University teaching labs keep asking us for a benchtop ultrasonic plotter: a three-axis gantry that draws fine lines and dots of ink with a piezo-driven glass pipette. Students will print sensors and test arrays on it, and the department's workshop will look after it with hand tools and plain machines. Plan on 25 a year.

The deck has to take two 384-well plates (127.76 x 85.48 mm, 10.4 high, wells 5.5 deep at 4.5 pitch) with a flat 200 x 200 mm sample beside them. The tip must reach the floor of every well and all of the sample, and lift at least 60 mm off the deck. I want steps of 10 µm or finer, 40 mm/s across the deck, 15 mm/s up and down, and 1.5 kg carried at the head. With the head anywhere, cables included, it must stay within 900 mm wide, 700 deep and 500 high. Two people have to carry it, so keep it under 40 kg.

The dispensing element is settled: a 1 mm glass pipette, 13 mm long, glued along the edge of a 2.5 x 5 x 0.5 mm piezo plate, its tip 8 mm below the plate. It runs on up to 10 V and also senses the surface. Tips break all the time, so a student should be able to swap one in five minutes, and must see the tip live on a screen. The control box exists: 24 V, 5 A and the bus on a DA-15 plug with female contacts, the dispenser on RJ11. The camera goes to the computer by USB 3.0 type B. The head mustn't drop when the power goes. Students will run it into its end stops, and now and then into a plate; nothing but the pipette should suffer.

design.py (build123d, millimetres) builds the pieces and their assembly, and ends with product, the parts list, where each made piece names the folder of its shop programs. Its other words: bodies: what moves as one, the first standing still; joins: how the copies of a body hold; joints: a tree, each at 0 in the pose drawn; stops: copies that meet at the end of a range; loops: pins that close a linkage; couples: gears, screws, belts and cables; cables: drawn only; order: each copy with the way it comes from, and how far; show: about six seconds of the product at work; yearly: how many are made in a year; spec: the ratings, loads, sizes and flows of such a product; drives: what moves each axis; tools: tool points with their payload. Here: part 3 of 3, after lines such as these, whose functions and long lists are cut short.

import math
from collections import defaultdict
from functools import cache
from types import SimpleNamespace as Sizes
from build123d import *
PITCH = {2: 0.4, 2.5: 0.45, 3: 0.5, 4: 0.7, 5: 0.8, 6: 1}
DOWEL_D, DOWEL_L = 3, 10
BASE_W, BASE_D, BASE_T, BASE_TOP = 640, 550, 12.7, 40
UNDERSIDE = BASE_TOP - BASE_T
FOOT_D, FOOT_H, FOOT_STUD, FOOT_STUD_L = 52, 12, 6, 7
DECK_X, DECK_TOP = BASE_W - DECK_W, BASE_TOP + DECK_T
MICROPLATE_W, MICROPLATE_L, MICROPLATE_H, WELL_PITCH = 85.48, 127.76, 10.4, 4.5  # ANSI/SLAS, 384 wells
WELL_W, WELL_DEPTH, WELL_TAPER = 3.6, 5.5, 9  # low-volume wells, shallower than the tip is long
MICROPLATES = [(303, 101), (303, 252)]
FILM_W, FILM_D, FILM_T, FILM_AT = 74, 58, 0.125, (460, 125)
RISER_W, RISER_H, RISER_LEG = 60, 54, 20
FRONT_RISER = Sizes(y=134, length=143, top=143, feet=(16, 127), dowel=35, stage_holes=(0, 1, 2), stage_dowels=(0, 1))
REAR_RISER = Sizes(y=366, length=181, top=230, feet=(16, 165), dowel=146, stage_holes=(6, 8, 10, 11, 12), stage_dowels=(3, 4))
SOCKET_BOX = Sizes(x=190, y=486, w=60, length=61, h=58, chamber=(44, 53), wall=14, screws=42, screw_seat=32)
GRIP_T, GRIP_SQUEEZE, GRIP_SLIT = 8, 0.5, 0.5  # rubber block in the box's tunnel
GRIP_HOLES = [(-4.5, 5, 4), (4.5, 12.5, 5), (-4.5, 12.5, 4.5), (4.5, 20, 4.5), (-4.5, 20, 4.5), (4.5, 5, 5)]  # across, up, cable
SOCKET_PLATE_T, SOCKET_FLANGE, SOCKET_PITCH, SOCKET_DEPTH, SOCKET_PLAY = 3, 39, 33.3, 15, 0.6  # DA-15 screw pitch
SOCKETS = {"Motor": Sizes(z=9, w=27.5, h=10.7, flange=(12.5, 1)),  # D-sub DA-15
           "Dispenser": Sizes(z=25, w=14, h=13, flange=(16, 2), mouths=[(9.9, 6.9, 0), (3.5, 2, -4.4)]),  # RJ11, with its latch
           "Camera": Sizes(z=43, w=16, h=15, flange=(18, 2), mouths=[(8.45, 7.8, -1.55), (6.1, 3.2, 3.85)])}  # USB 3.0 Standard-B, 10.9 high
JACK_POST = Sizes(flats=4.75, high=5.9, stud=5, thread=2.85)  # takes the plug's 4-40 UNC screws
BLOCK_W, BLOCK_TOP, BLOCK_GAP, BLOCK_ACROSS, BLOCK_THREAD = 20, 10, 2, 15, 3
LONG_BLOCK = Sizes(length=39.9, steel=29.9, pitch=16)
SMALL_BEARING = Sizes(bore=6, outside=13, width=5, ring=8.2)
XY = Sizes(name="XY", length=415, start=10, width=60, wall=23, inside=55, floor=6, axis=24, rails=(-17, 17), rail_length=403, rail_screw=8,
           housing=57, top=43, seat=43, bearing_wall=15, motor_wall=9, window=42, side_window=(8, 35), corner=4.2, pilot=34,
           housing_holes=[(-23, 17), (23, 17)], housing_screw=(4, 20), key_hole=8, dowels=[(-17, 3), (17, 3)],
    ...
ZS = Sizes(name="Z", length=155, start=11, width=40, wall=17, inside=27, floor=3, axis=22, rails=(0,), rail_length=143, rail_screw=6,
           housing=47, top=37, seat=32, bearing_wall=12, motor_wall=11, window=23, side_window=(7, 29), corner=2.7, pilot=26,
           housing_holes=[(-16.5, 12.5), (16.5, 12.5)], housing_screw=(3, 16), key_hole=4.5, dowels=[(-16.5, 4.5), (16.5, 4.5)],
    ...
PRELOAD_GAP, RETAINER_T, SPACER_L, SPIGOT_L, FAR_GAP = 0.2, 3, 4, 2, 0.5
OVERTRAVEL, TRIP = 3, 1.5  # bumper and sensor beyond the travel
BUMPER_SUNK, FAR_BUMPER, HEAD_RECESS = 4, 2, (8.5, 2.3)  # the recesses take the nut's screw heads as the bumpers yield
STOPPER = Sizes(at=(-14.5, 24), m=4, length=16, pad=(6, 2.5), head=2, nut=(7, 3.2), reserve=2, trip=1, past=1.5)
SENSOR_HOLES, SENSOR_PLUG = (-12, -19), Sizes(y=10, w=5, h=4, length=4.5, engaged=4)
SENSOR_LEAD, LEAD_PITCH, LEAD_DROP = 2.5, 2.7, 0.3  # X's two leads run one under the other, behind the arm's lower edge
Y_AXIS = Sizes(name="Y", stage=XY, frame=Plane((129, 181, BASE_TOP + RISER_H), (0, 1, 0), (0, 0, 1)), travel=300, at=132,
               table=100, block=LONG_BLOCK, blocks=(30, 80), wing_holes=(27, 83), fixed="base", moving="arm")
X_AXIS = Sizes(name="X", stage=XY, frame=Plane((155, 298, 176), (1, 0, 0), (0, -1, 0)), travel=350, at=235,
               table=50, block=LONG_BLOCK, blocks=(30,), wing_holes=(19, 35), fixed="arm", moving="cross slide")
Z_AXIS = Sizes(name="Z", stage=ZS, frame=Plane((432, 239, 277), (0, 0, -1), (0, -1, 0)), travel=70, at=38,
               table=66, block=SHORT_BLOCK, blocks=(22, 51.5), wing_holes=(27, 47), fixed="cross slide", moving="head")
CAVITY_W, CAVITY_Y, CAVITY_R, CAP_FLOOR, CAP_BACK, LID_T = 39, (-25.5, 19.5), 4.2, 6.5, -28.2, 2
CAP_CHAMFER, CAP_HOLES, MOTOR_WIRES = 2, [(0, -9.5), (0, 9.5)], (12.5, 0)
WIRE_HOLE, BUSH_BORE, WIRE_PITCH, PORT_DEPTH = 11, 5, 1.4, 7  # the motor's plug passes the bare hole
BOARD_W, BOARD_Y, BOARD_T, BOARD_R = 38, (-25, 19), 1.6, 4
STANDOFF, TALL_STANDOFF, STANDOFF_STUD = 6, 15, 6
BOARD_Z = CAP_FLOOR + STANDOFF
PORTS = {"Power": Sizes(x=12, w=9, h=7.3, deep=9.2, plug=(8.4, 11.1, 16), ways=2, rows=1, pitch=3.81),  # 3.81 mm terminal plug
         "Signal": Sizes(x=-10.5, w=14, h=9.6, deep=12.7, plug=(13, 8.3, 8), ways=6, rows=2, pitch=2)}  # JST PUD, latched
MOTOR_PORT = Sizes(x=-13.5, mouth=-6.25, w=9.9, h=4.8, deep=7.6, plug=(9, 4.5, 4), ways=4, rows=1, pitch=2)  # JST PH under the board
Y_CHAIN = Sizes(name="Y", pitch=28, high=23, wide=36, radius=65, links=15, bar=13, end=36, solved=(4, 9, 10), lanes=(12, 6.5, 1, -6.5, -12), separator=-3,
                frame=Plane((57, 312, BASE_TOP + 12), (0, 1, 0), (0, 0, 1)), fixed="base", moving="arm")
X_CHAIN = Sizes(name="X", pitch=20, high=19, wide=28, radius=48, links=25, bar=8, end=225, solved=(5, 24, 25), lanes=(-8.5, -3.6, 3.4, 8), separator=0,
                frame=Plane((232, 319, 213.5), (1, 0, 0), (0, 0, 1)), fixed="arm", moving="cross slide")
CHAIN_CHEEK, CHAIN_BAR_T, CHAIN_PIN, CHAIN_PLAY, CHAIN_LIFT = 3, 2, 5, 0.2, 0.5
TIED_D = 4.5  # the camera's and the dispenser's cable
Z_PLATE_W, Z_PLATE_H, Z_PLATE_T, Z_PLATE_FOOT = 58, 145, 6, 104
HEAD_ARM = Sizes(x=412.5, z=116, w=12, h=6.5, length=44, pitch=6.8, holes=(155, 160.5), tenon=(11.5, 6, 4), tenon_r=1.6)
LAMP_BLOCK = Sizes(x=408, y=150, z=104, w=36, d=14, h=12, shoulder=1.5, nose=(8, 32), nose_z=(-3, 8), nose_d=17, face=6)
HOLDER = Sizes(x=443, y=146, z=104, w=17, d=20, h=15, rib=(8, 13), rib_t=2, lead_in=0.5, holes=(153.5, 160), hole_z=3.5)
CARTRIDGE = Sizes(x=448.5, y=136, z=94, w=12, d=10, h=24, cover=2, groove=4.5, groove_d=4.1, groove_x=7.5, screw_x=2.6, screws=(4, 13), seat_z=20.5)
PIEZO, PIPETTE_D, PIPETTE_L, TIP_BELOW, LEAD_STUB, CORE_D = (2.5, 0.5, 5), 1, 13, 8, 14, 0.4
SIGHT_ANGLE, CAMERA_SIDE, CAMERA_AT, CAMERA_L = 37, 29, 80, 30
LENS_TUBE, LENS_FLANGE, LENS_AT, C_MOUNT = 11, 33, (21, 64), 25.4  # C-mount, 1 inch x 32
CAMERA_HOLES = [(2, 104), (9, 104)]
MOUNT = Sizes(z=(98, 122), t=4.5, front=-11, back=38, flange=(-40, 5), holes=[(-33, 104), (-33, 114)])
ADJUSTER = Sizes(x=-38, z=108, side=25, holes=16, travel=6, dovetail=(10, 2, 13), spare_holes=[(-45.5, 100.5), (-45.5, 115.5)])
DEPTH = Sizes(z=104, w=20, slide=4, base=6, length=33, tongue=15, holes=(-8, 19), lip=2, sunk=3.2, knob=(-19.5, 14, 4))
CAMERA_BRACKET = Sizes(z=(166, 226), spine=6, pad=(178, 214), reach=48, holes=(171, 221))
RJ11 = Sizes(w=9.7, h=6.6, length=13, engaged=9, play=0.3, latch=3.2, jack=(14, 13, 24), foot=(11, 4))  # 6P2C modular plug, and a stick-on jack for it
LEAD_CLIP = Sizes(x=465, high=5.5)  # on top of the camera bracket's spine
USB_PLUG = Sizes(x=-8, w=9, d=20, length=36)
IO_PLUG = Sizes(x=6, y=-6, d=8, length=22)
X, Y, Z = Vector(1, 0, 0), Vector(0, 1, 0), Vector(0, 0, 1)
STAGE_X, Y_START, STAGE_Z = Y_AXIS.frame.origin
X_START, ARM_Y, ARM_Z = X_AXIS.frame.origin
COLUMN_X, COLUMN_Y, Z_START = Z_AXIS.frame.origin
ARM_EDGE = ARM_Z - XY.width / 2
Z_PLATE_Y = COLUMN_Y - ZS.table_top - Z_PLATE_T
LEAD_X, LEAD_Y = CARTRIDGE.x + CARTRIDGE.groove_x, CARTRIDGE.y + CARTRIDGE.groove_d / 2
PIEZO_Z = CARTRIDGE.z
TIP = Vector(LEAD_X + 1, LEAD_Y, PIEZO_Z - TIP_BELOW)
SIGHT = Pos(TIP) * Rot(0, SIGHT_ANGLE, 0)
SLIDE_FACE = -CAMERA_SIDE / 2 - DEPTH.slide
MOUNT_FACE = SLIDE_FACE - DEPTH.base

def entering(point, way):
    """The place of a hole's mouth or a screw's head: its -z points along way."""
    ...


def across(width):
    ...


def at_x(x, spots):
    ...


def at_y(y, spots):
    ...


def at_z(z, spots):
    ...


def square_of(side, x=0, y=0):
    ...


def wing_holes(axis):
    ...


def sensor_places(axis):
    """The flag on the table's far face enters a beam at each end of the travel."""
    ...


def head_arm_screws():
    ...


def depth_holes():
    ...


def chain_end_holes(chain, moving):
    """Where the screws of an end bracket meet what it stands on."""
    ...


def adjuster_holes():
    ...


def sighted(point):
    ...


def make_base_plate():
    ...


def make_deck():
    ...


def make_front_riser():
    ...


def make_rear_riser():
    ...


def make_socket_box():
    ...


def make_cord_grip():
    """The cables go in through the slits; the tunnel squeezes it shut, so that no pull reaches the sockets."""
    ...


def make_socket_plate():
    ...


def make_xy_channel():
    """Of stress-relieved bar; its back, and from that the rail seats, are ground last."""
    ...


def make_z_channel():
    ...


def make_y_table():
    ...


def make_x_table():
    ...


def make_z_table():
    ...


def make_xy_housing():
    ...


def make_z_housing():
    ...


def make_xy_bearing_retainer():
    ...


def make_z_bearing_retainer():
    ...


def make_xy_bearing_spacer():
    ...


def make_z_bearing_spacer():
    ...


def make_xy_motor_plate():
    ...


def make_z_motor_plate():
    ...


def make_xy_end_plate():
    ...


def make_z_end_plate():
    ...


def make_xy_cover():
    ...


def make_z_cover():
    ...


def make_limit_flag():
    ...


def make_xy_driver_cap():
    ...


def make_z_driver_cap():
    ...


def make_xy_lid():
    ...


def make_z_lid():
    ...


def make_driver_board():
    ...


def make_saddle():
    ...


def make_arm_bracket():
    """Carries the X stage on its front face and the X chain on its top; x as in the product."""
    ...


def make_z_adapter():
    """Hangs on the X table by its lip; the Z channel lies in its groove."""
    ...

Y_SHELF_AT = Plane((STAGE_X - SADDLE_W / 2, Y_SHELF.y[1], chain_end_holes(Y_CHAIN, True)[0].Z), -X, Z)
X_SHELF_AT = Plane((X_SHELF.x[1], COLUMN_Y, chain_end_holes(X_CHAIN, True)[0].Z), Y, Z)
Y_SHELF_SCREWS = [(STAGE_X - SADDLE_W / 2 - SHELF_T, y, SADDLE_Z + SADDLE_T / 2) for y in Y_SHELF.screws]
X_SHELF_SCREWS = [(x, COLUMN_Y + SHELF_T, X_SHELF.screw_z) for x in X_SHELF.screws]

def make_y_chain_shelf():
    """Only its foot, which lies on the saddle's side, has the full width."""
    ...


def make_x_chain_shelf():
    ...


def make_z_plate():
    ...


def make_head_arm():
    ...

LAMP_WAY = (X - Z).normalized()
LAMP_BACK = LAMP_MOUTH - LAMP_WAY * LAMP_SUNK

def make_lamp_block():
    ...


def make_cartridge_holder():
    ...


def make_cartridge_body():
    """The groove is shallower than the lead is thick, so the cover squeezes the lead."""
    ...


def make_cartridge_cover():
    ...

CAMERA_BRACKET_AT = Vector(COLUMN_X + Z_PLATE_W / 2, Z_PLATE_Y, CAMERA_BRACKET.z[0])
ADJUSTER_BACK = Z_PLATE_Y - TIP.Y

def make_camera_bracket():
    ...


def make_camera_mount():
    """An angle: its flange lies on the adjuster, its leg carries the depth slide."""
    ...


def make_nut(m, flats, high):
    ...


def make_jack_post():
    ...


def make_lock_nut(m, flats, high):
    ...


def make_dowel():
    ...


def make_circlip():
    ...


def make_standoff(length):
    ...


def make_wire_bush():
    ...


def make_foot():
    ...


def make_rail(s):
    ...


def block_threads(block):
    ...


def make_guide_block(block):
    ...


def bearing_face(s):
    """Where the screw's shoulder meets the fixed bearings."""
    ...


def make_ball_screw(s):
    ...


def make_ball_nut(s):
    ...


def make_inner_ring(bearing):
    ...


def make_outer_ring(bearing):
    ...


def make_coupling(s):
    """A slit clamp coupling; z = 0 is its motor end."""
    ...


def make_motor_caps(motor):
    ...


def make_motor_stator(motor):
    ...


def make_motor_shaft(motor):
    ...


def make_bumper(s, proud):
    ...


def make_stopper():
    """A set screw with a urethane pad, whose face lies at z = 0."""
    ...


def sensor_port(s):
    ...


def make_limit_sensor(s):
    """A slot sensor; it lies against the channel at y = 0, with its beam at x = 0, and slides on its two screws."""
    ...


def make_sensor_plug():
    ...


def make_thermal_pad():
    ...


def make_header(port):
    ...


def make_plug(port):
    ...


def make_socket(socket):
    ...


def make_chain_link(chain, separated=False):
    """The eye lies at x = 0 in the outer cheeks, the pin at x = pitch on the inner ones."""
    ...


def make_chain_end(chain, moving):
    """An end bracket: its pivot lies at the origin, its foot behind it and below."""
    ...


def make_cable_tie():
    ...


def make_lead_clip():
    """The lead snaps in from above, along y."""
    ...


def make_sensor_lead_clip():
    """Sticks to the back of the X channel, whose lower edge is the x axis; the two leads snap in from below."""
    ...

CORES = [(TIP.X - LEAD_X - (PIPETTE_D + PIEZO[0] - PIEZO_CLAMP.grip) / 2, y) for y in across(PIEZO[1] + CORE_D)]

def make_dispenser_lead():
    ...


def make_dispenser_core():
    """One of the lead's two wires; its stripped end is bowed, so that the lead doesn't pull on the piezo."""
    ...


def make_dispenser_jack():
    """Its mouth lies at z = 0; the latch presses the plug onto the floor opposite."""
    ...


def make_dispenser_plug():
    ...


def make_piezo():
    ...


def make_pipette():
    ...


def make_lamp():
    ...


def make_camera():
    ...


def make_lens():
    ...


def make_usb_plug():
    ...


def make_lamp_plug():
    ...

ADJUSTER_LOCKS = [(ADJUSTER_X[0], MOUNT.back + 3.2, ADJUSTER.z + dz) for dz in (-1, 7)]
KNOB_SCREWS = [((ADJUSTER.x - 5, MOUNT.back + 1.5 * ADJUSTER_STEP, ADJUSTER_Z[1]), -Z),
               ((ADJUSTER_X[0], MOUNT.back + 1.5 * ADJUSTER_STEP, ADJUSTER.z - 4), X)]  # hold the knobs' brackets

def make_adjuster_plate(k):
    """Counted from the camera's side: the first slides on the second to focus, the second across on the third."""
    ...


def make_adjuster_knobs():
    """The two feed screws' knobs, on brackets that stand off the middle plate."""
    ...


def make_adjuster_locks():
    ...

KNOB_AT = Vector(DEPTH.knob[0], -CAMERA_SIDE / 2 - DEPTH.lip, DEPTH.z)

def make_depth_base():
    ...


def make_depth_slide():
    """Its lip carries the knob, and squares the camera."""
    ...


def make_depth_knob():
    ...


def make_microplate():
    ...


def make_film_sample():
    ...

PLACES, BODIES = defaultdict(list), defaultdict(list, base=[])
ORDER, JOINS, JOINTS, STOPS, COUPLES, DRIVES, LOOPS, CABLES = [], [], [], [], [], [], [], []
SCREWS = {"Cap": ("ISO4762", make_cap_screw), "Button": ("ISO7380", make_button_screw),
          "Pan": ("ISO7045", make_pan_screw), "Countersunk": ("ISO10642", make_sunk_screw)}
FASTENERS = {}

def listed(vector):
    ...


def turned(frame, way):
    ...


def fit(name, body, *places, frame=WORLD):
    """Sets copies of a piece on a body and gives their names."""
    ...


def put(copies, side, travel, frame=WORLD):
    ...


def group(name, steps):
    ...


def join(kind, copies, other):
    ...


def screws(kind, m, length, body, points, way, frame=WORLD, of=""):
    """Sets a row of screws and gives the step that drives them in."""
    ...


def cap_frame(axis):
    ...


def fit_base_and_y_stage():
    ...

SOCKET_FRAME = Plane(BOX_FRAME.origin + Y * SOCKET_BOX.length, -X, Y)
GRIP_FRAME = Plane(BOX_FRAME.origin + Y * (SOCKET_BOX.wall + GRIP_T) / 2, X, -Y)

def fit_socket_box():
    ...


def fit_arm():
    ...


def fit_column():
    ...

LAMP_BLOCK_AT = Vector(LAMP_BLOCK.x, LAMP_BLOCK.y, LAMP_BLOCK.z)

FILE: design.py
def fit_head():
    a, h = HEAD_ARM, HOLDER
    block, lamp = fit("Lamp block", "head", Pos(LAMP_BLOCK_AT)), fit("Lamp", "head", entering(LAMP_BLOCK_AT + LAMP_BACK, -LAMP_WAY))
    join("glue", lamp, block)
    base, middle, top = [fit(f"Adjuster {name}", body, SIGHT) for name, body in (("base", "head"), ("middle", "camera slide"), ("top", "focus slide"))]
    adjuster = base + middle + top + fit("Adjuster knobs", "camera slide", SIGHT) + fit("Adjuster locks", "focus slide", SIGHT)
    depth = fit("Depth slide", "camera", SIGHT) + fit("Depth base", "focus slide", SIGHT)
    centre = (ADJUSTER.x, MOUNT.back, ADJUSTER.z)
    for name, on, moves, at, way, pair in (("centring", "head", "camera slide", centre, X, middle + base), ("focus", "camera slide", "focus slide", centre, Z, top + middle),
                                           ("depth", "focus slide", "camera", (SLIDE_FACE, 0, DEPTH.z), Y, depth)):
        JOINTS.append({"name": name, "type": "slide", "on": on, "moves": moves, "at": listed(sighted(at)),
                       "axis": listed(turned(Plane(SIGHT), way)), "range": list(across(ADJUSTER.travel)), "holds_by": pair})
    head = group("head", [
        {"put": fit("Z plate", "head", Pos(COLUMN_X, Z_PLATE_Y, Z_PLATE_FOOT))},
        put(fit("Head arm", "head", Pos(a.x, Z_PLATE_Y, a.z)), -Y, 10),
        screws("Button", 3, 10, "head", at_y(Z_PLATE_Y + Z_PLATE_T, head_arm_screws()), -Y, of="thread lock"),
        put(block, -Z, 10), screws("Cap", 2.5, 16, "head", [(a.x, y, LAMP_BLOCK.z) for y in a.holes], Z), put(lamp, LAMP_WAY, 10),
        put(fit("Cartridge holder", "head", Pos(h.x, h.y, h.z)), X, 10),
        screws("Cap", 2.5, 20, "head", [(h.x + h.w - 2.7, y, h.z + h.hole_z) for y in h.holes], -X),
        put(fit("Camera bracket", "head", Pos(CAMERA_BRACKET_AT)), X, 10),
        screws("Cap", 3, 12, "head", [(CAMERA_BRACKET_AT.X + CAMERA_BRACKET.spine, Z_PLATE_Y + Z_PLATE_T / 2, z) for z in CAMERA_BRACKET.holes], -X),
        put(adjuster, -Y, 10),
        screws("Cap", 3, 10, "head", at_y(ADJUSTER_BACK + Z_PLATE_T, adjuster_holes()), -Y, Plane(SIGHT))])
    f, back = Plane(SIGHT), CAMERA_AT + CAMERA_L
    camera = fit("Camera", "camera", SIGHT)
    plugs = fit("USB plug", "camera", Pos(USB_PLUG.x, 0, back), frame=f) + fit("Lamp plug", "camera", Pos(IO_PLUG.x, IO_PLUG.y, back), frame=f)
    join("press", plugs, camera)  # held by their own locking screws and latch
    carried = group("camera", [{"put": camera}, put(depth + fit("Depth knob", "camera", entering(KNOB_AT, Y), frame=f), -X, 10, f),
                               {**screws("Cap", 3, 6, "camera", at_x(SLIDE_FACE - ADJUSTER.dovetail[1] + DEPTH.sunk, CAMERA_HOLES), X, f), "travel": 15}])
    ORDER.extend([
        put(head, -Y, 20),
        screws("Button", 3, 12, "head", [(Z_AXIS.at + x, y, ZS.table_top + Z_PLATE_T) for x, y in wing_holes(Z_AXIS)], -Z, Z_AXIS.frame, of="stainless"),
        put(fit("Camera mount", "focus slide", SIGHT), -Y, 10),
        screws("Cap", 3, 10, "focus slide", at_y(MOUNT.back - MOUNT.flange[1], MOUNT.holes), Y, f, of="stainless"),
        put(carried, X, 10, f), screws("Button", 3, 10, "focus slide", at_x(MOUNT_FACE - MOUNT.t, depth_holes()), X, f),
        put(fit("Lens", "camera", SIGHT), -Z, 6, f), put(plugs, Z, 10, f)])


# Behind the camera bracket, between the adjuster's screws
JACK_FRAME = Plane(SIGHT * Plane((ADJUSTER.x - RJ11.foot[0] / 2, ADJUSTER_BACK + Z_PLATE_T + RJ11.foot[1] + RJ11.jack[1] / 2, ADJUSTER.z), Z, -X).location)
LEAD_CLIP_AT = Vector(LEAD_CLIP.x, Z_PLATE_Y + Z_PLATE_T / 2, CAMERA_BRACKET.z[1] + LEAD_CLIP.high)


def fit_cartridge():
    """One screw from the front and one plug change the cartridge."""
    c = CARTRIDGE
    place = Pos(c.x, c.y, c.z)
    lead, piezo = fit("Dispenser lead", "head", Pos(LEAD_X, LEAD_Y, PIEZO_Z)), fit("Piezo", "head", Pos(TIP.X - PIPETTE_D / 2, LEAD_Y, PIEZO_Z))
    cores = fit("Dispenser core", "head", *[Pos(LEAD_X + x, LEAD_Y + y, PIEZO_Z) for x, y in CORES])
    body, pipette = fit("Cartridge body", "head", place), fit("Pipette", "head", Pos(TIP))
    join("solder", cores, piezo)
    join("glue", pipette, piezo)
    needle = group("needle", [{"put": lead + cores}, put(piezo, -Z, 6), put(pipette, X, 5)])
    cartridge = group("cartridge", [{"put": body}, put(needle, -Y, 10), put(fit("Cartridge cover", "head", place), -Y, 5),
                                    screws("Pan", 2, 6, "head", [(c.x + c.screw_x, c.y - c.cover, c.z + z) for z in c.screws], Y, of="nylon")])
    jack, plug = fit("Dispenser jack", "head", JACK_FRAME.location), fit("Dispenser plug", "head", JACK_FRAME.location)
    join("glue", jack, ["Camera bracket-1"])
    join("press", plug, jack)  # latched
    clip = fit("Lead clip", "head", Pos(LEAD_CLIP_AT))
    join("glue", clip, ["Camera bracket-1"])
    ORDER.extend([put(cartridge, -Y, 10), screws("Cap", 2.5, 16, "head", [(c.x + c.screw_x, c.y - c.cover, c.z + c.seat_z)], Y),
                  put(jack, Y, 15), put(plug, JACK_FRAME.z_dir, RJ11.length), put(clip, Z, 10)])

def fit_labware():
    labware = fit("Microplate", "base", *[Pos(x, y, DECK_TOP) for x, y in MICROPLATES]) + fit("Film sample", "base", Pos(*FILM_AT, DECK_TOP))
    join("rests", labware, ["Deck-1"])
    ORDER.append(put(labware, Z, 15))


# ================================================================ Cable chains
def bisect(rising, low, high):
    for _ in range(26):
        middle = (low + high) / 2
        low, high = (low, middle) if rising(middle) > 0 else (middle, high)
    return low


@cache
def rolled_pins(r, pitch, links, end):
    """The pins lie on a line, a half circle and a line, a pitch apart, with the last one over x = end."""

    def track(run, lower):
        angle = min(max(run - lower, 0) / r, math.pi)
        return min(run, lower) + r * math.sin(angle) - max(run - lower - math.pi * r, 0), r - r * math.cos(angle)

    def pins(lower):
        runs = [0]
        for _ in range(links):
            last = track(runs[-1], lower)
            runs.append(bisect(lambda run: math.dist(track(run, lower), last) - pitch, runs[-1] + pitch, runs[-1] + 1.02 * pitch))
        return [track(run, lower) for run in runs]

    return pins(bisect(lambda lower: pins(lower)[-1][0] - end, 0, links * pitch))


def chain_pins(chain, shift=0):
    return rolled_pins(chain.radius, chain.pitch, chain.links, chain.end + shift)


def chain_headings(pins):
    return [abs(math.degrees(math.atan2(b[1] - a[1], b[0] - a[0]))) for a, b in zip(pins, pins[1:])]


def chain_turns(chain, shift=0):
    headings = chain_headings(chain_pins(chain, shift))
    return [b - a for a, b in zip([0] + headings, headings)]


def link_frames(chain):
    pins = chain_pins(chain)
    return [Plane(chain.frame.location * Pos(x, 0, z) * Rot(0, -heading, 0)) for (x, z), heading in zip(pins, chain_headings(pins))]


def link_name(chain, k):
    return f"{chain.name} link {k}" if k else chain.fixed


def fit_chain(chain, shelf_at, shelf_screws):
    f, tightest = chain.frame, 2 * math.degrees(math.asin(chain.pitch / 2 / chain.radius))
    ORDER.extend([put(fit(f"{chain.name} chain shelf", chain.moving, shelf_at.location), shelf_at.x_dir, 10),
                  screws("Button", 3, 8, chain.moving, shelf_screws, -shelf_at.x_dir)])
    for moving, name, body in ((False, "fixed", chain.fixed), (True, "moving", chain.moving)):
        place = Pos(chain.end, 0, 2 * chain.radius) if moving else Pos()
        ORDER.extend([put(fit(f"{chain.name} chain {name} end", body, place, frame=f), Z, 10),
                      screws("Button", 3, 6 if moving else 8, body, [p + Z * (CHAIN_BAR_T + CHAIN_LIFT) for p in chain_end_holes(chain, moving)], -Z)])
    for k, (link, turn) in enumerate(zip(link_frames(chain), chain_turns(chain)), 1):
        ORDER.append({"put": fit(f"{chain.name} chain link" + " with separator" * (k % 2 == 0), link_name(chain, k), link.location), "in_place": "opened"})
        hinge = {"limp": True, "range": [round(-turn - 4, 1), round(tightest + 4 - turn, 1)]}
        if k == 1:
            hinge = {"holds_by": "load", "range": [0, round(tightest, 1)]}
        JOINTS.append({"name": link_name(chain, k), "type": "hinge", "on": link_name(chain, k - 1), "moves": link_name(chain, k),
                       "at": listed(link.origin), "axis": listed(-f.y_dir), **hinge})
    LOOPS.append({"between": [link_name(chain, chain.links), chain.moving], "axis": listed(-f.y_dir),
                  "at": listed(f.from_local_coords((chain.end, 0, 2 * chain.radius)))})


def chain_pose(chain, shift):
    turns = zip(chain_turns(chain), chain_turns(chain, shift))
    return {link_name(chain, k): round(moved - drawn, 2) for k, (drawn, moved) in enumerate(turns, 1) if k not in chain.solved}


fit_base_and_y_stage()
fit_socket_box()
fit_arm()
fit_column()
fit_head()
fit_chain(Y_CHAIN, Y_SHELF_AT, Y_SHELF_SCREWS)
fit_chain(X_CHAIN, X_SHELF_AT, X_SHELF_SCREWS)
fit_cartridge()
fit_labware()


# ================================================================ Cables
def on(body, *stops):
    return [(body, Vector(point), Vector(way)) for point, way in stops]


def cable(d, finish, *runs):
    CABLES.append({"d": d, "finish": finish, "through": [[body, listed(point), listed(way.normalized())] for run in runs for body, point, way in run]})


def through_chain(chain, lane):
    return [(link_name(chain, k), f.from_local_coords((chain.pitch / 2, lane, 0)), f.x_dir) for k, f in enumerate(link_frames(chain), 1)]


def plug_mouth(axis, name, aside=0):
    port = PORTS[name]
    return cap_frame(axis).from_local_coords((port.x + aside, BOARD_Y[0] - port.plug[2], BOARD_Z + BOARD_T + port.h / 2))


def sensor_tails(axis):
    s = axis.stage
    return [axis.frame.from_local_coords(sensor_port(s) + Vector(x - SENSOR_PLUG.length, s.sensor_side * s.width / 2, s.sensor_lift)) for x in sensor_places(axis)]


GREY, LIGHT_GREY, BLACK = "#707074 plastic", "grey plastic", "black plastic"
SOCKET_BACK, TUNNEL_FRONT = SOCKET_FRAME.origin.Y + SOCKET_PLATE_T - SOCKET_DEPTH, FRONT_RISER.y


def from_the_box(k, socket, aside):
    """From a socket through the grip's hole k, and low along the rear riser's side."""
    x, z, _ = GRIP_HOLES[k]
    beside = [(STAGE_X + RISER_W / 2 + 6.5 + 0.6 * x, y, BASE_TOP + 0.7 * z - 0.5) for y in (SOCKET_BOX.y - 60, REAR_RISER.y - 2)]
    gripped = [GRIP_FRAME.from_local_coords((x, z, along)) for along in (-3, GRIP_T + 3)]
    return [(point, -Y) for point in ((SOCKET_BOX.x + aside, SOCKET_BACK, BASE_TOP + SOCKETS[socket].z), *gripped, *beside)]


def to_the_arm(k, socket):
    """From a socket through the gap between the risers and up the Y chain, in its lane k."""
    z, lane = BASE_TOP + 3.5 + 4 * k, Y_CHAIN.lanes[k]
    chain_x, _, chain_z = Y_CHAIN.frame.origin
    return (on("base", *from_the_box(k, socket, (-9, 3, -3, 0, 0)[k]), ((136 + 3 * (k % 2), 314 - 3 * (k % 2), z), (-1, -1.2, 0)), ((99, 281 + 1.5 * k, z), (-1, -0.25, 0)),
               ((72 + 3.5 * k, 277 + 1.5 * k, z + 2), -X), ((chain_x - lane, 304 - k, chain_z + 1.2 * k), Y))
            + through_chain(Y_CHAIN, lane) + on("arm", ((chain_x - lane, 340, chain_z + 2 * Y_CHAIN.radius + 6), (0, -1, 0.3))))


def to_the_column(k):
    """Over the arm bracket and along the X chain, in its lane k."""
    lane = X_CHAIN.lanes[k]
    y, z = X_CHAIN.frame.origin.Y + lane, X_CHAIN.frame.origin.Z
    return (on("arm", ((95, y - k, 190), X), ((150, y, 192 + k), (1, 0, 0.45)), ((205, y, z + k), X)) + through_chain(X_CHAIN, lane)
            + on("cross slide", ((442, y, z + 2 * X_CHAIN.radius), -X), ((425, y - 2, 327), Z), ((445, y - 7, 345), (1, -0.25, 0.1))))


ARCH = [("cross slide", (494, 290, 353), (1, -0.5, 0.2)), ("cross slide", (571, 252, 353), (1, -0.45, -0.35)),
        ("head", (618, 212, 247), (-0.5, -0.15, -1)), ("head", (546, 208, 202), (-1, 0, -0.35))]


def behind(way):
    """The dispenser's lead is tied behind the camera's."""
    return way.cross(Y).cross(way).normalized() * TIED_D


def supply_pair(axis, end, way):
    """The two cores go on from the end of a power cable's sheath, each to its own terminal."""
    f = cap_frame(axis)
    for finish, aside in (("red plastic", 1.9), (BLACK, -1.9)):
        cable(1.4, finish, on(axis.fixed, (Vector(end) + f.x_dir * aside / 2.5, way), (plug_mouth(axis, "Power", aside), f.y_dir)))
    return on(axis.fixed, (end, way))


def lay_drive_cables():
    y_signal, y_power = plug_mouth(Y_AXIS, "Signal"), plug_mouth(Y_AXIS, "Power")
    cable(5, BLACK, on("base", *from_the_box(5, "Motor", 9), ((152, 314, 43), (-0.7, -1, 0)), ((STAGE_X + 4, 274, 44), -Y),
                       ((STAGE_X - 5, TUNNEL_FRONT + 10, 60), -Y), ((y_signal.X - 3, 78, 68), (0, -1, 0.1)), (y_signal - X * 3, Z)))
    for finish, aside in (("red plastic", 1.9), (BLACK, -1.9)):  # the supply pair leaves the sheath beside the white plug, and goes on to the green one
        cable(1.4, finish, on("base", (y_signal + X * (4 - aside / 2), -Z), ((y_power.X - 11, y_power.Y, 72 - aside / 2), (1, 0, -0.8)),
                              ((y_power.X - 5 + aside / 2, y_power.Y, 70 - aside), X), (y_power + X * aside, Z)))
    cable(4, GREY, to_the_arm(0, "Motor"), on("arm", (plug_mouth(X_AXIS, "Signal", -0.5), (-0.3, -1, 0))))
    cable(5, GREY, to_the_arm(1, "Motor"), on("arm", ((51, 317, 166), -Z), ((60, 335, 150), Y), ((44, 352, 154), (-1, 0, 0.2))),
          supply_pair(X_AXIS, plug_mouth(X_AXIS, "Power") + Vector(0, 14, 0), (-0.2, -1, 0.2)))
    cable(4, GREY, on("arm", (plug_mouth(X_AXIS, "Signal", -4.5), (1, 0.6, 0))), to_the_column(0),
          on("cross slide", ((468, 288, 364), (0, -0.6, 0.8)), (plug_mouth(Z_AXIS, "Signal", -3), (-0.4, -1, 0))))
    cable(4.5, GREY, to_the_arm(2, "Motor"), to_the_column(1), on("cross slide", ((466, 297, 368), (0, -0.5, 0.85)), ((448, 283, 385), (-0.9, -0.4, 0.2))),
          supply_pair(Z_AXIS, plug_mouth(Z_AXIS, "Power") + Vector(9, 15, 0), (-0.8, -0.6, 0)))
    for axis in (Y_AXIS, X_AXIS, Z_AXIS):
        f, x, level, m = cap_frame(axis), MOTOR_WIRES[0], BOARD_Z - MOTOR_PORT.h / 2, MOTOR_PORT
        for k, ((a, b), colour) in enumerate(zip(square_of(WIRE_PITCH), ("black", "green", "red", "blue"))):  # a loop lets the board lift out
            way = [((x + a, b, 0), Z), ((x + a, b, CAP_FLOOR - 1), Z), ((x + a, -8, 9.6 + b), -Y), ((3, -14.7 - a, 8.3 + b), -X), ((-7, -14.7 - a, 8.3 + b), -X),
                   ((m.x + (k - 1.5) * m.pitch, m.mouth - m.plug[2], level), Y)]
            cable(1.2, f"{colour} plastic", on(axis.fixed, *[(f.from_local_coords(point), turned(f, heading)) for point, heading in way]))


def lay_sensor_leads():
    for k, tail in enumerate(sensor_tails(Y_AXIS)):
        approach = ([(tail + Vector(-4, -18, -22), (-0.5, -0.3, -1)), ((STAGE_X + 16, 560, 60), (-1, -0.6, 0)), ((STAGE_X + 7, 542, 58), -Y), ((STAGE_X + 7, REAR_RISER.y, 62), -Y),
                     ((STAGE_X + 7, 315, 68), -Y)] if k else
                    [(tail + Vector(-2, -12, -14), -Z), ((164, 284, 68), (-0.5, 1, -0.4)), ((148, 294, 62), -X)])
        cable(SENSOR_LEAD, BLACK, on("base", (tail, -Y), *approach, ((STAGE_X + 7, 276, 55 + 3 * k), -Y), ((STAGE_X + 7, TUNNEL_FRONT, 55 + 3 * k), -Y),
                             ((STAGE_X - 8 + 2.5 * k, 72, 74), (0, -1, 0.2)), (plug_mouth(Y_AXIS, "Signal", 1.5 + 2.6 * k), Z)))
    for k, tail in enumerate(sensor_tails(X_AXIS)):
        y, z = ARM_Y + LEAD_PITCH, ARM_EDGE - LEAD_DROP - LEAD_PITCH * k
        cable(SENSOR_LEAD, BLACK, on("arm", (tail, -X), (tail + Vector(-12, 5, 1), (-1, 0.2, 0.3)), ((tail.X - 30, y, z), -X), ((84, y, z), -X), ((55, y + 5, z + 12), (-0.6, 0.1, 1)),
                             ((42, 316, 177 + 2 * k), (-1, 0.2, 0.3)), (plug_mouth(X_AXIS, "Signal", 5.2 - 2.4 * k), (-0.3, -1, 0))))
    for k, tail in enumerate(sensor_tails(Z_AXIS)):
        x, y = tail.X + 1 + 3 * k, COLUMN_Y + 8
        cable(SENSOR_LEAD, BLACK, on("cross slide", (tail, Z), ((x, y, tail.Z + 35), Z), ((x, y, 310), Z), ((x - 4, y + 22, 370), Z),
                             (plug_mouth(Z_AXIS, "Signal", 4.1 - 2.6 * k), (-0.4, -1, 0))))


def lay_head_cables():
    f, back = Plane(SIGHT), CAMERA_AT + CAMERA_L
    marks = [(body, Vector(point), Vector(way).normalized()) for body, point, way in ARCH]
    arch = [(body, point + way * along, way) for body, point, way in marks for along in (-5, 5)]  # straight where it is tied
    cable(TIED_D, LIGHT_GREY, to_the_arm(3, "Dispenser"), to_the_column(2), [(body, point + behind(way), way) for body, point, way in arch],
          on("head", (JACK_FRAME.origin - JACK_FRAME.z_dir * RJ11.jack[2], JACK_FRAME.z_dir)))
    cable(TIED_D, LIGHT_GREY, on("head", (JACK_FRAME.origin + JACK_FRAME.z_dir * (RJ11.length - RJ11.engaged), JACK_FRAME.z_dir), ((470, 216, 216), (-0.2, -0.1, 1)),
                                 (LEAD_CLIP_AT + Y * 3, -Y), (LEAD_CLIP_AT - Y * 3, -Y), ((458, 183, 210), (0, -0.3, -1)), ((457, 150, 142), (0, -0.55, -1)), ((LEAD_X, LEAD_Y, CARTRIDGE.z + CARTRIDGE.h), -Z)))
    cable(TIED_D, BLACK, to_the_arm(4, "Camera"), to_the_column(3), arch,
          on("head", ((506, 205, 177), (-0.7, -0.1, -0.7)), ((492, 198, 151), (0, -0.5, -1)), ((512, 180, 126), (1, -0.6, -0.2)), ((547, 163, 139), (0.8, -0.4, 0.8)),
             ((566, 143, 194), (0, -0.2, 1))), on("camera", (f.from_local_coords((USB_PLUG.x, 0, back + USB_PLUG.length)), (-1, 0, -0.1))))
    cable(3, BLACK, on("camera", (f.from_local_coords((IO_PLUG.x, IO_PLUG.y, back + IO_PLUG.length)), f.z_dir), ((543, 152, 215), (-0.4, 1, 0.2))),
          on("head", ((528, 186, 202), (-0.3, 1, -0.7)), ((497, 209, 153), (-0.8, -0.1, -1)), ((452, 187, 121), (-0.9, -0.6, -0.6)),
             (LAMP_BLOCK_AT + LAMP_BACK + Y * 27, -Y), (LAMP_BLOCK_AT + LAMP_BACK + Y, -Y)))
    for name, (body, point, way) in (("Cable tie", marks[1]), ("Cable tie", marks[2]), ("White cable tie", to_the_column(2)[-2])):
        ORDER.append({"put": fit(name, body, Plane(point + behind(way) / 2, behind(way), way).location), "in_place": "tied"})


lay_drive_cables()
lay_sensor_leads()
lay_head_cables()


def moves(start, end, seconds):
    count = max(1, math.ceil(max(abs(b - a) for a, b in zip(start[:2], end[:2])) / X_CHAIN.pitch))
    places = [[a + (b - a) * k / count for a, b in zip(start, end)] for k in range(1, count + 1)]
    return [{"move": {"X": round(x, 2), "Y": round(y, 2), "Z": round(z, 2), **chain_pose(X_CHAIN, x), **chain_pose(Y_CHAIN, y)},
             "seconds": round(seconds / count, 2), "steady": True} for x, y, z in places]


def show():
    well = (MICROPLATES[1][0] - 5.5 * WELL_PITCH - TIP.X, MICROPLATES[1][1] + 8.5 * WELL_PITCH - TIP.Y)
    up, drawing = ZS.start - Z_AXIS.at, TIP.Z - DECK_TOP - 0.3
    dipped = drawing - MICROPLATE_H + WELL_DEPTH
    square = [(FILM_AT[0] - TIP.X + x, FILM_AT[1] - TIP.Y + y) for x, y in ((-9, 9), (9, 9), (9, -9), (-9, -9), (-9, 9))]
    path = [((0, 0, 0), 0), ((*well, up), 1.8), ((*well, dipped), 0.6), ((*well, 0), 0.4), ((*square[0], 0), 1.8), ((*square[0], drawing), 0.5),
            *[((*corner, drawing), 0.3) for corner in square[1:]], ((0, 0, 0), 0.5)]
    return [step for (start, _), (end, seconds) in zip(path, path[1:]) for step in moves(start, end, seconds)]


# ================================================================ Pieces
def placed(name, piece):
    return [place * piece for place in PLACES[name]]


def screws_named(name):
    screw = FASTENERS[name]
    return placed(name, SCREWS[screw.kind][1](screw.m, screw.length))


if __name__ == "__main__":
    assembly = Compound(children=[
        *placed("Base plate", make_base_plate()),  # Base plate
        *placed("XY channel", make_xy_channel()),  # XY channel
        *placed("Y rail", make_rail(XY)),  # Y rail
        *placed("Y guide block", make_guide_block(Y_AXIS.block)),  # Y guide block
        *placed("Dowel", make_dowel()),  # Dowel
        *placed("Y table", make_y_table()),  # Y table
        *placed("XY ball screw", make_ball_screw(XY)),  # XY ball screw
        *placed("XY ball nut", make_ball_nut(XY)),  # XY ball nut
        *placed("XY housing", make_xy_housing()),  # XY housing
        *placed("XY end plate", make_xy_end_plate()),  # XY end plate
        *placed("Long bumper", make_bumper(XY, XY.start - OVERTRAVEL)),  # Long bumper
        *placed("Short bumper", make_bumper(XY, FAR_BUMPER)),  # Short bumper
        *placed("XY bearing inner ring", make_inner_ring(XY.bearing)),  # XY bearing inner ring
        *placed("XY bearing outer ring", make_outer_ring(XY.bearing)),  # XY bearing outer ring
        *placed("Circlip", make_circlip()),  # Circlip
        *placed("Far bearing inner ring", make_inner_ring(SMALL_BEARING)),  # Far bearing inner ring
        *placed("Far bearing outer ring", make_outer_ring(SMALL_BEARING)),  # Far bearing outer ring
        *placed("XY bearing retainer", make_xy_bearing_retainer()),  # XY bearing retainer
        *placed("XY bearing spacer", make_xy_bearing_spacer()),  # XY bearing spacer
        *placed("XY lock nut", make_lock_nut(XY.bearing.bore, *XY.lock_nut)),  # XY lock nut
        *placed("XY coupling", make_coupling(XY)),  # XY coupling
        *placed("XY motor stator", make_motor_stator(XY.motor)),  # XY motor stator
        *placed("XY motor shaft", make_motor_shaft(XY.motor)),  # XY motor shaft
        *placed("XY motor caps", make_motor_caps(XY.motor)),  # XY motor caps
        *placed("XY motor plate", make_xy_motor_plate()),  # XY motor plate
        *placed("Driver board", make_driver_board()),  # Driver board
        *placed("Power header", make_header(PORTS["Power"])),  # Power header
        *placed("Signal header", make_header(PORTS["Signal"])),  # Signal header
        *placed("Power plug", make_plug(PORTS["Power"])),  # Power plug
        *placed("Signal plug", make_plug(PORTS["Signal"])),  # Signal plug
        *placed("Motor header", make_header(MOTOR_PORT)),  # Motor header
        *placed("Motor plug", make_plug(MOTOR_PORT)),  # Motor plug
        *placed("XY driver cap", make_xy_driver_cap()),  # XY driver cap
        *placed("Wire bush", make_wire_bush()),  # Wire bush
        *placed("Thermal pad", make_thermal_pad()),  # Thermal pad
        *placed("Standoff", make_standoff(STANDOFF)),  # Standoff
        *placed("XY lid", make_xy_lid()),  # XY lid
        *placed("XY limit sensor", make_limit_sensor(XY)),  # XY limit sensor
        *placed("Sensor plug", make_sensor_plug()),  # Sensor plug
        *placed("Limit flag", make_limit_flag()),  # Limit flag
        *placed("XY cover", make_xy_cover()),  # XY cover
        *placed("Front riser", make_front_riser()),  # Front riser
        *placed("Rear riser", make_rear_riser()),  # Rear riser
        *placed("Socket box", make_socket_box()),  # Socket box
        *placed("Cord grip", make_cord_grip()),  # Cord grip
        *placed("Socket plate", make_socket_plate()),  # Socket plate
        *placed("Motor socket", make_socket(SOCKETS["Motor"])),  # Motor socket
        *placed("Jack post", make_jack_post()),  # Jack post
        *placed("Dispenser socket", make_socket(SOCKETS["Dispenser"])),  # Dispenser socket
        *placed("Camera socket", make_socket(SOCKETS["Camera"])),  # Camera socket
        *placed("Foot", make_foot()),  # Foot
        *placed("Deck", make_deck()),  # Deck
        *placed("X rail", make_rail(XY)),  # X rail
        *placed("X guide block", make_guide_block(X_AXIS.block)),  # X guide block
        *placed("X table", make_x_table()),  # X table
        *placed("Arm bracket", make_arm_bracket()),  # Arm bracket
        *placed("Saddle", make_saddle()),  # Saddle
        *placed("Z channel", make_z_channel()),  # Z channel
        *placed("Z rail", make_rail(ZS)),  # Z rail
        *placed("Z guide block", make_guide_block(Z_AXIS.block)),  # Z guide block
        *placed("Z table", make_z_table()),  # Z table
        *placed("Z ball screw", make_ball_screw(ZS)),  # Z ball screw
        *placed("Z ball nut", make_ball_nut(ZS)),  # Z ball nut
        *placed("Z housing", make_z_housing()),  # Z housing
        *placed("Z end plate", make_z_end_plate()),  # Z end plate
        *placed("Z bumper", make_bumper(ZS, ZS.start - OVERTRAVEL)),  # Z bumper
        *placed("Z stopper", make_stopper()),  # Z stopper
        *placed("Stopper nut", make_nut(STOPPER.m, *STOPPER.nut)),  # Stopper nut
        *placed("Z bearing inner ring", make_inner_ring(ZS.bearing)),  # Z bearing inner ring
        *placed("Z bearing outer ring", make_outer_ring(ZS.bearing)),  # Z bearing outer ring
        *placed("Z bearing retainer", make_z_bearing_retainer()),  # Z bearing retainer
        *placed("Z bearing spacer", make_z_bearing_spacer()),  # Z bearing spacer
        *placed("Z lock nut", make_lock_nut(ZS.bearing.bore, *ZS.lock_nut)),  # Z lock nut
        *placed("Z coupling", make_coupling(ZS)),  # Z coupling
        *placed("Z motor stator", make_motor_stator(ZS.motor)),  # Z motor stator
        *placed("Z motor shaft", make_motor_shaft(ZS.motor)),  # Z motor shaft
        *placed("Z motor caps", make_motor_caps(ZS.motor)),  # Z motor caps
        *placed("Z motor plate", make_z_motor_plate()),  # Z motor plate
        *placed("Z driver cap", make_z_driver_cap()),  # Z driver cap
        *placed("Tall standoff", make_standoff(TALL_STANDOFF)),  # Tall standoff
        *placed("Z lid", make_z_lid()),  # Z lid
        *placed("Z limit sensor", make_limit_sensor(ZS)),  # Z limit sensor
        *placed("Z cover", make_z_cover()),  # Z cover
        *placed("Z adapter", make_z_adapter()),  # Z adapter
        *placed("Lamp block", make_lamp_block()),  # Lamp block
        *placed("Lamp", make_lamp()),  # Lamp
        *placed("Adjuster base", make_adjuster_plate(2)),  # Adjuster base
        *placed("Adjuster middle", make_adjuster_plate(1)),  # Adjuster middle
        *placed("Adjuster top", make_adjuster_plate(0)),  # Adjuster top
        *placed("Adjuster knobs", make_adjuster_knobs()),  # Adjuster knobs
        *placed("Adjuster locks", make_adjuster_locks()),  # Adjuster locks
        *placed("Z plate", make_z_plate()),  # Z plate
        *placed("Head arm", make_head_arm()),  # Head arm
        *placed("Cartridge holder", make_cartridge_holder()),  # Cartridge holder
        *placed("Camera bracket", make_camera_bracket()),  # Camera bracket
        *placed("Camera", make_camera()),  # Camera
        *placed("USB plug", make_usb_plug()),  # USB plug
        *placed("Lamp plug", make_lamp_plug()),  # Lamp plug
        *placed("Camera mount", make_camera_mount()),  # Camera mount
        *placed("Depth base", make_depth_base()),  # Depth base
        *placed("Depth slide", make_depth_slide()),  # Depth slide
        *placed("Depth knob", make_depth_knob()),  # Depth knob
        *placed("Lens", make_lens()),  # Lens
        *placed("Y chain shelf", make_y_chain_shelf()),  # Y chain shelf
        *placed("Y chain fixed end", make_chain_end(Y_CHAIN, False)),  # Y chain fixed end
        *placed("Y chain moving end", make_chain_end(Y_CHAIN, True)),  # Y chain moving end
        *placed("Y chain link", make_chain_link(Y_CHAIN)),  # Y chain link
        *placed("Y chain link with separator", make_chain_link(Y_CHAIN, separated=True)),  # Y chain link with separator
        *placed("X chain shelf", make_x_chain_shelf()),  # X chain shelf
        *placed("X chain fixed end", make_chain_end(X_CHAIN, False)),  # X chain fixed end
        *placed("X chain moving end", make_chain_end(X_CHAIN, True)),  # X chain moving end
        *placed("X chain link", make_chain_link(X_CHAIN)),  # X chain link
        *placed("X chain link with separator", make_chain_link(X_CHAIN, separated=True)),  # X chain link with separator
        *placed("Dispenser lead", make_dispenser_lead()),  # Dispenser lead
        *placed("Dispenser core", make_dispenser_core()),  # Dispenser core
        *placed("Piezo", make_piezo()),  # Piezo
        *placed("Cartridge body", make_cartridge_body()),  # Cartridge body
        *placed("Pipette", make_pipette()),  # Pipette
        *placed("Cartridge cover", make_cartridge_cover()),  # Cartridge cover
        *placed("Dispenser jack", make_dispenser_jack()),  # Dispenser jack
        *placed("Dispenser plug", make_dispenser_plug()),  # Dispenser plug
        *placed("Microplate", make_microplate()),  # Microplate
        *placed("Film sample", make_film_sample()),  # Film sample
        *placed("Cable tie", make_cable_tie()),  # Cable tie
        *placed("White cable tie", make_cable_tie()),  # White cable tie
        *placed("Lead clip", make_lead_clip()),  # Lead clip
        *placed("Sensor lead clip", make_sensor_lead_clip()),  # Sensor lead clip
        *screws_named("Button screw M3x10"),  # Button screw M3x10
        *screws_named("Button screw M3x10 thread lock"),  # Button screw M3x10 thread lock
        *screws_named("Button screw M3x12"),  # Button screw M3x12
        *screws_named("Button screw M3x12 stainless"),  # Button screw M3x12 stainless
        *screws_named("Button screw M3x6"),  # Button screw M3x6
        *screws_named("Button screw M3x8"),  # Button screw M3x8
        *screws_named("Button screw M4x10"),  # Button screw M4x10
        *screws_named("Cap screw M2.5x16"),  # Cap screw M2.5x16
        *screws_named("Cap screw M2.5x20"),  # Cap screw M2.5x20
        *screws_named("Cap screw M3x10"),  # Cap screw M3x10
        *screws_named("Cap screw M3x10 stainless"),  # Cap screw M3x10 stainless
        *screws_named("Cap screw M3x12"),  # Cap screw M3x12
        *screws_named("Cap screw M3x16"),  # Cap screw M3x16
        *screws_named("Cap screw M3x20"),  # Cap screw M3x20
        *screws_named("Cap screw M3x40"),  # Cap screw M3x40
        *screws_named("Cap screw M3x6"),  # Cap screw M3x6
        *screws_named("Cap screw M3x8"),  # Cap screw M3x8
        *screws_named("Cap screw M4x12 stainless"),  # Cap screw M4x12 stainless
        *screws_named("Cap screw M4x20 stainless"),  # Cap screw M4x20 stainless
        *screws_named("Cap screw M4x30"),  # Cap screw M4x30
        *screws_named("Cap screw M5x20"),  # Cap screw M5x20
        *screws_named("Cap screw M5x30"),  # Cap screw M5x30
        *screws_named("Cap screw M5x35"),  # Cap screw M5x35
        *screws_named("Cap screw M5x40"),  # Cap screw M5x40
        *screws_named("Cap screw M6x16"),  # Cap screw M6x16
        *screws_named("Countersunk screw M3x6"),  # Countersunk screw M3x6
        *screws_named("Countersunk screw M3x8"),  # Countersunk screw M3x8
        *screws_named("Countersunk screw M4x10 stainless"),  # Countersunk screw M4x10 stainless
        *screws_named("Pan screw M2x6 nylon"),  # Pan screw M2x6 nylon
        *screws_named("Pan screw M2x6 stainless"),  # Pan screw M2x6 stainless
        *screws_named("Pan screw M3x6 stainless"),  # Pan screw M3x6 stainless
        *screws_named("Pan screw M3x8 stainless"),  # Pan screw M3x8 stainless
    ])


STEEL = ("steel C45", "blackened steel")


def made(name, material="aluminium 6061-T6", finish="black anodised"):
    return {name: {"folder": name.lower().replace(" ", "_"), "material": material, "finish": finish}}


def bought(name, sold_as, material, finish, grams, threads=(), **more):
    return {name: {"bought": sold_as, "material": material, "finish": finish, "grams": grams, **({"threads": list(threads)} if threads else {}), **more}}


def thread(male, d, start, way, length, pitch=None):
    return {"male": male, "d": d, "pitch": pitch or PITCH[d], "from": listed(start), "to": listed(Vector(start) + way * length)}


def tapped(m, points, way, depth):
    return [thread(False, m, point, way, depth) for point in points]


def guide_pieces(axis):
    s, long = axis.stage, axis.block is LONG_BLOCK
    unit = f"profile rail and carriage miniature 9, {'long' if long else 'standard'}, preloaded, {s.rail_length} long, {2.55 if long else 1.86} kN"
    return {**(made("Y table", *STEEL) if axis is Y_AXIS else made(f"{axis.name} table")),
            **bought(f"{axis.name} rail", unit, "bearing steel", "ground steel", 0.38 * s.rail_length),
            **bought(f"{axis.name} guide block", unit, "bearing steel", "ground steel", 26 if long else 16, tapped(3, block_threads(axis.block), -Z, BLOCK_THREAD))}

def stage_pieces(s):
    large, motor, ball_thread = s is XY, s.motor, s.length + FAR_GAP - bearing_face(s) - 2
    screw = f"ball screw and {'short preloaded nut' if large else 'nut'} {s.screw} x {s.lead}, thread {ball_thread:.0f} long, {1.8 if large else 1.3} kN"
    stepper = "NEMA stepper motor 23, 56 x 41, D shaft 6.35, 0.55 N m, 2 A" if large else "NEMA stepper motor 17, 42 x 40, D shaft 5, 0.42 N m, 2 A"
    bearing = f"angular contact ball bearing {s.bearing.bore} x {s.bearing.outside} x {s.bearing.width}, sealed"
    pieces = {
        **made("channel", *STEEL), **made("housing"), **made("end plate"), **made("motor plate"), **made("cover"),
        **made("bearing retainer", *STEEL), **made("bearing spacer", *STEEL),
        **made("driver cap"), **made("lid"),
        **bought("ball screw", screw, "bearing steel", "bright steel", 264 if large else 65,
                 [thread(True, s.screw, (0, 0, 0), Z, ball_thread, s.lead), thread(True, s.bearing.bore, (0, 0, -s.journal), Z, 8, s.lock_pitch)]),
        **bought("ball nut", screw, "bearing steel", "grey steel", 44 if large else 19,
                 [thread(False, s.screw, (0, 0, -s.flange[2]), Z, s.flange[2] + s.nut_body, s.lead)]),
        **bought("bearing inner ring", bearing, "bearing steel", "ground steel", 2.4 if large else 1.1),
        **bought("bearing outer ring", bearing, "bearing steel", "ground steel", 4.8 if large else 2.3),
        **bought("lock nut", f"bearing lock nut M{s.bearing.bore} x {s.lock_pitch}, with brass-tipped set screw", "steel", "blackened steel", 4.5 if large else 2.6,
                 [thread(False, s.bearing.bore, (0, 0, 0), Z, s.lock_nut[1], s.lock_pitch)]),
        **bought("coupling", f"slit clamp coupling {s.coupling[0]} x {s.coupling[1]}, bores {motor.shaft} and {s.drive}, relieved between the hubs, with its clamp screws", "aluminium", "aluminium", 21 if large else 7),
        **bought("motor caps", stepper, "die-cast aluminium", "black paint", 130 if large else 70, tapped(3, at_z(-motor.length, CAP_HOLES), Z, 6.5)),
        **bought("motor stator", stepper, "laminated steel", "black paint", 314 if large else 206),
        **bought("motor shaft", stepper, "stainless steel 303", "ground steel", 6 if large else 4),
        **bought("limit sensor", "slot photo sensor 5 mm, 5 to 24 V, NPN, light-on, with a socket and a slotted foot", "PBT", "black plastic", 2)}
    return {f"{s.name} {name}": {**piece, **({"folder": f"{s.name.lower()}_{piece['folder']}"} if "folder" in piece else {})} for name, piece in pieces.items()}


def chain_pieces(chain):
    unit, grams = f"cable chain {chain.wide} x {chain.high}, pitch {chain.pitch}, radius {chain.radius}, with end brackets", chain.pitch * chain.wide / 160
    return {**made(f"{chain.name} chain shelf", "aluminium 5052-H32"), **bought(f"{chain.name} chain link", unit, "PA66 GF", "black plastic", grams),
            **bought(f"{chain.name} chain link with separator", unit, "PA66 GF", "black plastic", grams + 0.3),
            **bought(f"{chain.name} chain fixed end", unit, "PA66 GF", "black plastic", 4), **bought(f"{chain.name} chain moving end", unit, "PA66 GF", "black plastic", 3)}


ADJUSTER_UNIT = "manual XY dovetail stage 25 x 25, travel 6, with feed and lock screws"
LEAD_UNIT = "two-core RJ11 lead with a moulded collar, stripped"
DEPTH_UNIT = "manual dovetail stage 20 x 33, travel 6, with feed and lock screws"
PIECES = {
    **made("Base plate"), **made("Deck", "stainless steel 304", "brushed stainless steel"), **made("Front riser"), **made("Rear riser"),
    **made("Socket box"), **made("Socket plate"), **made("Saddle", *STEEL), **made("Arm bracket", *STEEL), **made("Z adapter"), **made("Z plate"), **made("Limit flag"),
    **made("Head arm", "aluminium 7075-T6"), **made("Lamp block"), **made("Cartridge holder"), **made("Camera bracket"), **made("Camera mount"),
    **made("Cartridge body", "acetal (POM)", "black plastic"), **made("Cartridge cover", "acetal (POM)", "black plastic"), **made("Driver board", "FR4", "green plastic"),
    **made("Cord grip", "rubber EPDM", "black rubber"),
    **guide_pieces(Y_AXIS), **guide_pieces(X_AXIS), **guide_pieces(Z_AXIS), **stage_pieces(XY), **stage_pieces(ZS),
    **chain_pieces(Y_CHAIN), **chain_pieces(X_CHAIN),
    **{name: {"bought": f"{SCREWS[screw.kind][0]} M{screw.m}x{screw.length}", "finish": "stainless steel" if screw.of == "stainless" else "blackened steel"}
       for name, screw in FASTENERS.items() if screw.of != "nylon"},
    **bought("Pan screw M2x6 nylon", "nylon pan head screw M2 x 6", "PA66", "black plastic", 0.04, [thread(True, 2, (0, 0, 0), -Z, 6)]),
    "Dowel": {"bought": f"ISO2338 {DOWEL_D}x{DOWEL_L}"},
    "Far bearing inner ring": {"bought": "BEARING 686"}, "Far bearing outer ring": {"bought": "BEARING 686"},
    **bought("Circlip", "shaft circlip DIN 471 6 x 0.7, groove 5.7 x 0.8", "spring steel", "blackened steel", 0.14, flexible=True),
    **bought("Long bumper", "polyurethane bumper pin 8 x 11, 90 Shore A", "polyurethane rubber", "black rubber", 0.7),
    **bought("Short bumper", "polyurethane bumper pin 8 x 6, 90 Shore A", "polyurethane rubber", "black rubber", 0.4),
    **bought("Z bumper", "polyurethane bumper pin 6 x 12, 90 Shore A", "polyurethane rubber", "black rubber", 0.4),
    **bought("Z stopper", "stop screw M4 x 16 with a hexagon socket and a urethane pad", "steel", "blackened steel", 1.9,
             [thread(True, STOPPER.m, (0, 0, STOPPER.pad[1] + STOPPER.head), Z, STOPPER.length)]),
    "Stopper nut": {"bought": f"ISO4032 M{STOPPER.m}", "finish": "blackened steel"},
    **bought("Foot", "machine foot, base 52, 27 high, stud M6", "nylon and steel", "black plastic", 34,
             [thread(True, FOOT_STUD, (0, 0, UNDERSIDE), Z, FOOT_STUD_L)]),
    **{name: piece for name, length in (("Standoff", STANDOFF), ("Tall standoff", TALL_STANDOFF)) for name, piece in bought(
        name, f"brass hexagon spacer M3 x {length} with a stud of {STANDOFF_STUD}", "brass", "brass", 0.22 * length,
        [thread(True, 3, (0, 0, 0), -Z, STANDOFF_STUD), thread(False, 3, (0, 0, length), -Z, 5.2)]).items()},
    **bought("Wire bush", "slit rubber sleeve grommet, hole 11, bore 5", "rubber", "black rubber", 0.8),
    **bought("Thermal pad", "self-adhesive thermal gap pad 10 x 9 x 1, 3 W/mK", "silicone rubber", "grey rubber", 0.25),
    **bought("Sensor plug", "crimp plug 1.25 mm, 3 ways, latched", "PA66", "white plastic", 0.1),
    **bought("Power header", "terminal header 3.81 mm, 2 ways, right angle, 8 A", "PA66", "#3fae6a plastic", 0.7),
    **bought("Power plug", "terminal plug 3.81 mm, 2 ways, 8 A", "PA66", "#6fdc96 plastic", 1.8),
    **bought("Signal header", "JST PUD header, 2 x 6 ways, right angle, 3 A", "PA66", "white plastic", 1.3),
    **bought("Signal plug", "JST PUD plug, 2 x 6 ways, latched, 3 A", "PA66", "white plastic", 1.1),
    **bought("Motor header", "JST PH header, 4 ways, right angle, 2 A", "PA66", "white plastic", 0.3),
    **bought("Motor plug", "JST PH plug, 4 ways, 2 A", "PA66", "white plastic", 0.2),
    **bought("Dispenser jack", "RJ11 jack with an adhesive foot", "ABS", "black plastic", 4),
    **bought("Dispenser plug", "RJ11 plug, 6P2C", "PC", "clear", 0.8),
    **bought("Motor socket", "D-sub DA-15 panel connector with pins, 5 A a pin", "PBT and steel", "zinc steel", 9),
    **bought("Jack post", "D-sub jack post, 4-40 UNC inside, stud M3 x 5", "brass", "stainless steel", 0.9,
             [thread(True, 3, (0, 0, 0), -Z, JACK_POST.stud), thread(False, JACK_POST.thread, (0, 0, JACK_POST.high), -Z, JACK_POST.high - 1, 0.635)]),
    **bought("Dispenser socket", "RJ11 panel socket", "ABS", "black plastic", 5),
    **bought("Camera socket", "USB 3.0 type B panel socket", "PVC", "black plastic", 8),
    **bought("Adjuster base", ADJUSTER_UNIT, "aluminium", "black anodised", 11, tapped(3, at_y(ADJUSTER_BACK, adjuster_holes()), -Y, 5)),
    **bought("Adjuster middle", ADJUSTER_UNIT, "aluminium", "black anodised", 11, [thread(False, 2, point, way, 2.5) for point, way in KNOB_SCREWS]),
    **bought("Adjuster top", ADJUSTER_UNIT, "aluminium", "black anodised", 11, tapped(3, at_y(MOUNT.back, MOUNT.holes), Y, 6)
             + tapped(3, at_y(MOUNT.back, ADJUSTER.spare_holes), Y, 4) + tapped(2, ADJUSTER_LOCKS, X, 2.5)),
    **bought("Adjuster knobs", ADJUSTER_UNIT, "stainless steel 303", "stainless steel", 21, [thread(True, 2, point, way, 2) for point, way in KNOB_SCREWS]),
    **bought("Adjuster locks", ADJUSTER_UNIT, "stainless steel 303", "stainless steel", 13, [thread(True, 2, lock, X, 2) for lock in ADJUSTER_LOCKS]),
    **bought("Camera", "colour CCD camera 29 x 29 x 30, C-mount, USB 3.0, 5 V 3 W", "aluminium", "dark grey paint", 58,
             tapped(3, at_x(-CAMERA_SIDE / 2, CAMERA_HOLES), X, 4) + [thread(False, C_MOUNT, (0, 0, CAMERA_AT), Z, 6, 0.794)]),
    **bought("Lens", "stick lens, C-mount, 2 x, working distance 21", "aluminium and glass", "black paint", 50,
             [thread(True, C_MOUNT, (0, 0, CAMERA_AT), Z, 4, 0.794)]),
    **bought("Depth base", DEPTH_UNIT, "aluminium", "black anodised", 9, tapped(3, at_x(MOUNT_FACE, depth_holes()), X, DEPTH.base)),
    **bought("Depth slide", DEPTH_UNIT, "aluminium", "black anodised", 7, tapped(3, [KNOB_AT], Y, DEPTH.lip)),
    **bought("Depth knob", DEPTH_UNIT, "stainless steel 303", "stainless steel", 5, [thread(True, 3, (0, 0, 0), -Z, DEPTH.lip)]),
    **bought("USB plug", "USB 3.0 micro-B plug with locking screws", "PVC", "dark grey plastic", 9),
    **bought("Lamp plug", "round camera I/O plug, 6 ways", "brass and PVC", "stainless steel", 5),
    **bought("Lamp", "white LED 5 mm with series resistor, 5 V 20 mA", "epoxy", "clear", 0.3),
    **bought("Dispenser lead", LEAD_UNIT, "TPE", "grey plastic", 0.35), **bought("Dispenser core", LEAD_UNIT, "copper", "copper", 0.02),
    **bought("Piezo", "piezo plate PZT 2.5 x 5 x 0.5, 10 V, 440 kHz", "PZT ceramic", "stainless steel", 0.05),
    **bought("Pipette", "glass micropipette 1 mm, tip 30 um", "glass", "clear", 0.012),
    **bought("Cable tie", "nylon tie 2.5, closed", "PA66", "black plastic", 0.15),
    **bought("White cable tie", "nylon tie 2.5, closed, natural", "PA66", "white plastic", 0.15),
    **bought("Lead clip", "nylon cable clip for 4.5, with an adhesive foot", "PA66", "white plastic", 0.2),
    **bought("Sensor lead clip", "nylon cable clip for two leads of 2.5, with an adhesive foot", "PA66", "black plastic", 0.2),
    **bought("Microplate", "microplate ANSI/SLAS, 384 low-volume wells, low profile", "polystyrene", "clear", 50, prop=True),
    **bought("Film sample", "polyimide film 0.125", "polyimide", "#b4550f plastic", 0.8, prop=True),
}

product = {
    "name": "Benchtop ultrasonic microplotter",
    "yearly": 25,
    "pieces": PIECES,
    "bodies": dict(BODIES),
    "joins": JOINS,
    "joints": JOINTS,
    "stops": STOPS,
    "loops": LOOPS,
    "couples": COUPLES,
    "drives": DRIVES,
    "tools": [{"on": "Cartridge holder-1", "at": listed(TIP), "payload_kg": 1.5}],
    # Supply rails, all from the control box and the computer, which stand apart:
    #   24 V 5 A for drives and sensors, on the DA-15 socket. The box fuses this rail and its switch cuts it. The robot itself has no stop button:
    #   this rail is to pass a latching one on the bench, in the user's reach, which takes the power from all three drives
    #   5 V 0.9 A for camera and lamp, on the USB socket. 1 to 10 V at 250 to 800 kHz, 0.1 A, for the piezo, on the RJ11 socket.
    #   5 V 30 mA for the logic, made on each driver board from the 24 V.
    # Y motor, 0.9 A a phase at most: its own board; power and bus come in one cable through the front riser's tunnel.
    # X motor, 0.9 A a phase at most: its own board; a power cable and the RS-485 bus come through the Y chain.
    # Z motor, 0.9 A a phase at most: its own board; a power cable comes through both chains, and the bus goes on from the X board through the X chain.
    # Each motor's four wires pass the bush in its cap to a plug under its board. Each axis's two limit sensors take 24 V, fused at 100 mA, at the white plug of its board.
    # That plug has a contact for each wire: three for the bus in, three for the bus out, three for each sensor.
    # A broken sensor lead reads as a limit reached. The boards share one bus, each with its own address.
    # Camera and piezo: one cable each from their sockets through both chains and over the arch. Lamp: from the camera's I/O plug.
    # There are no brakes, encoders or fans; without power the Z motor's detent, 15 mN m, holds the 6 mN m that head and payload put on it.
    "cables": CABLES,
    "order": ORDER,
    "show": show(),
    "spec": {"grams": 36000, "volts": 24},
}
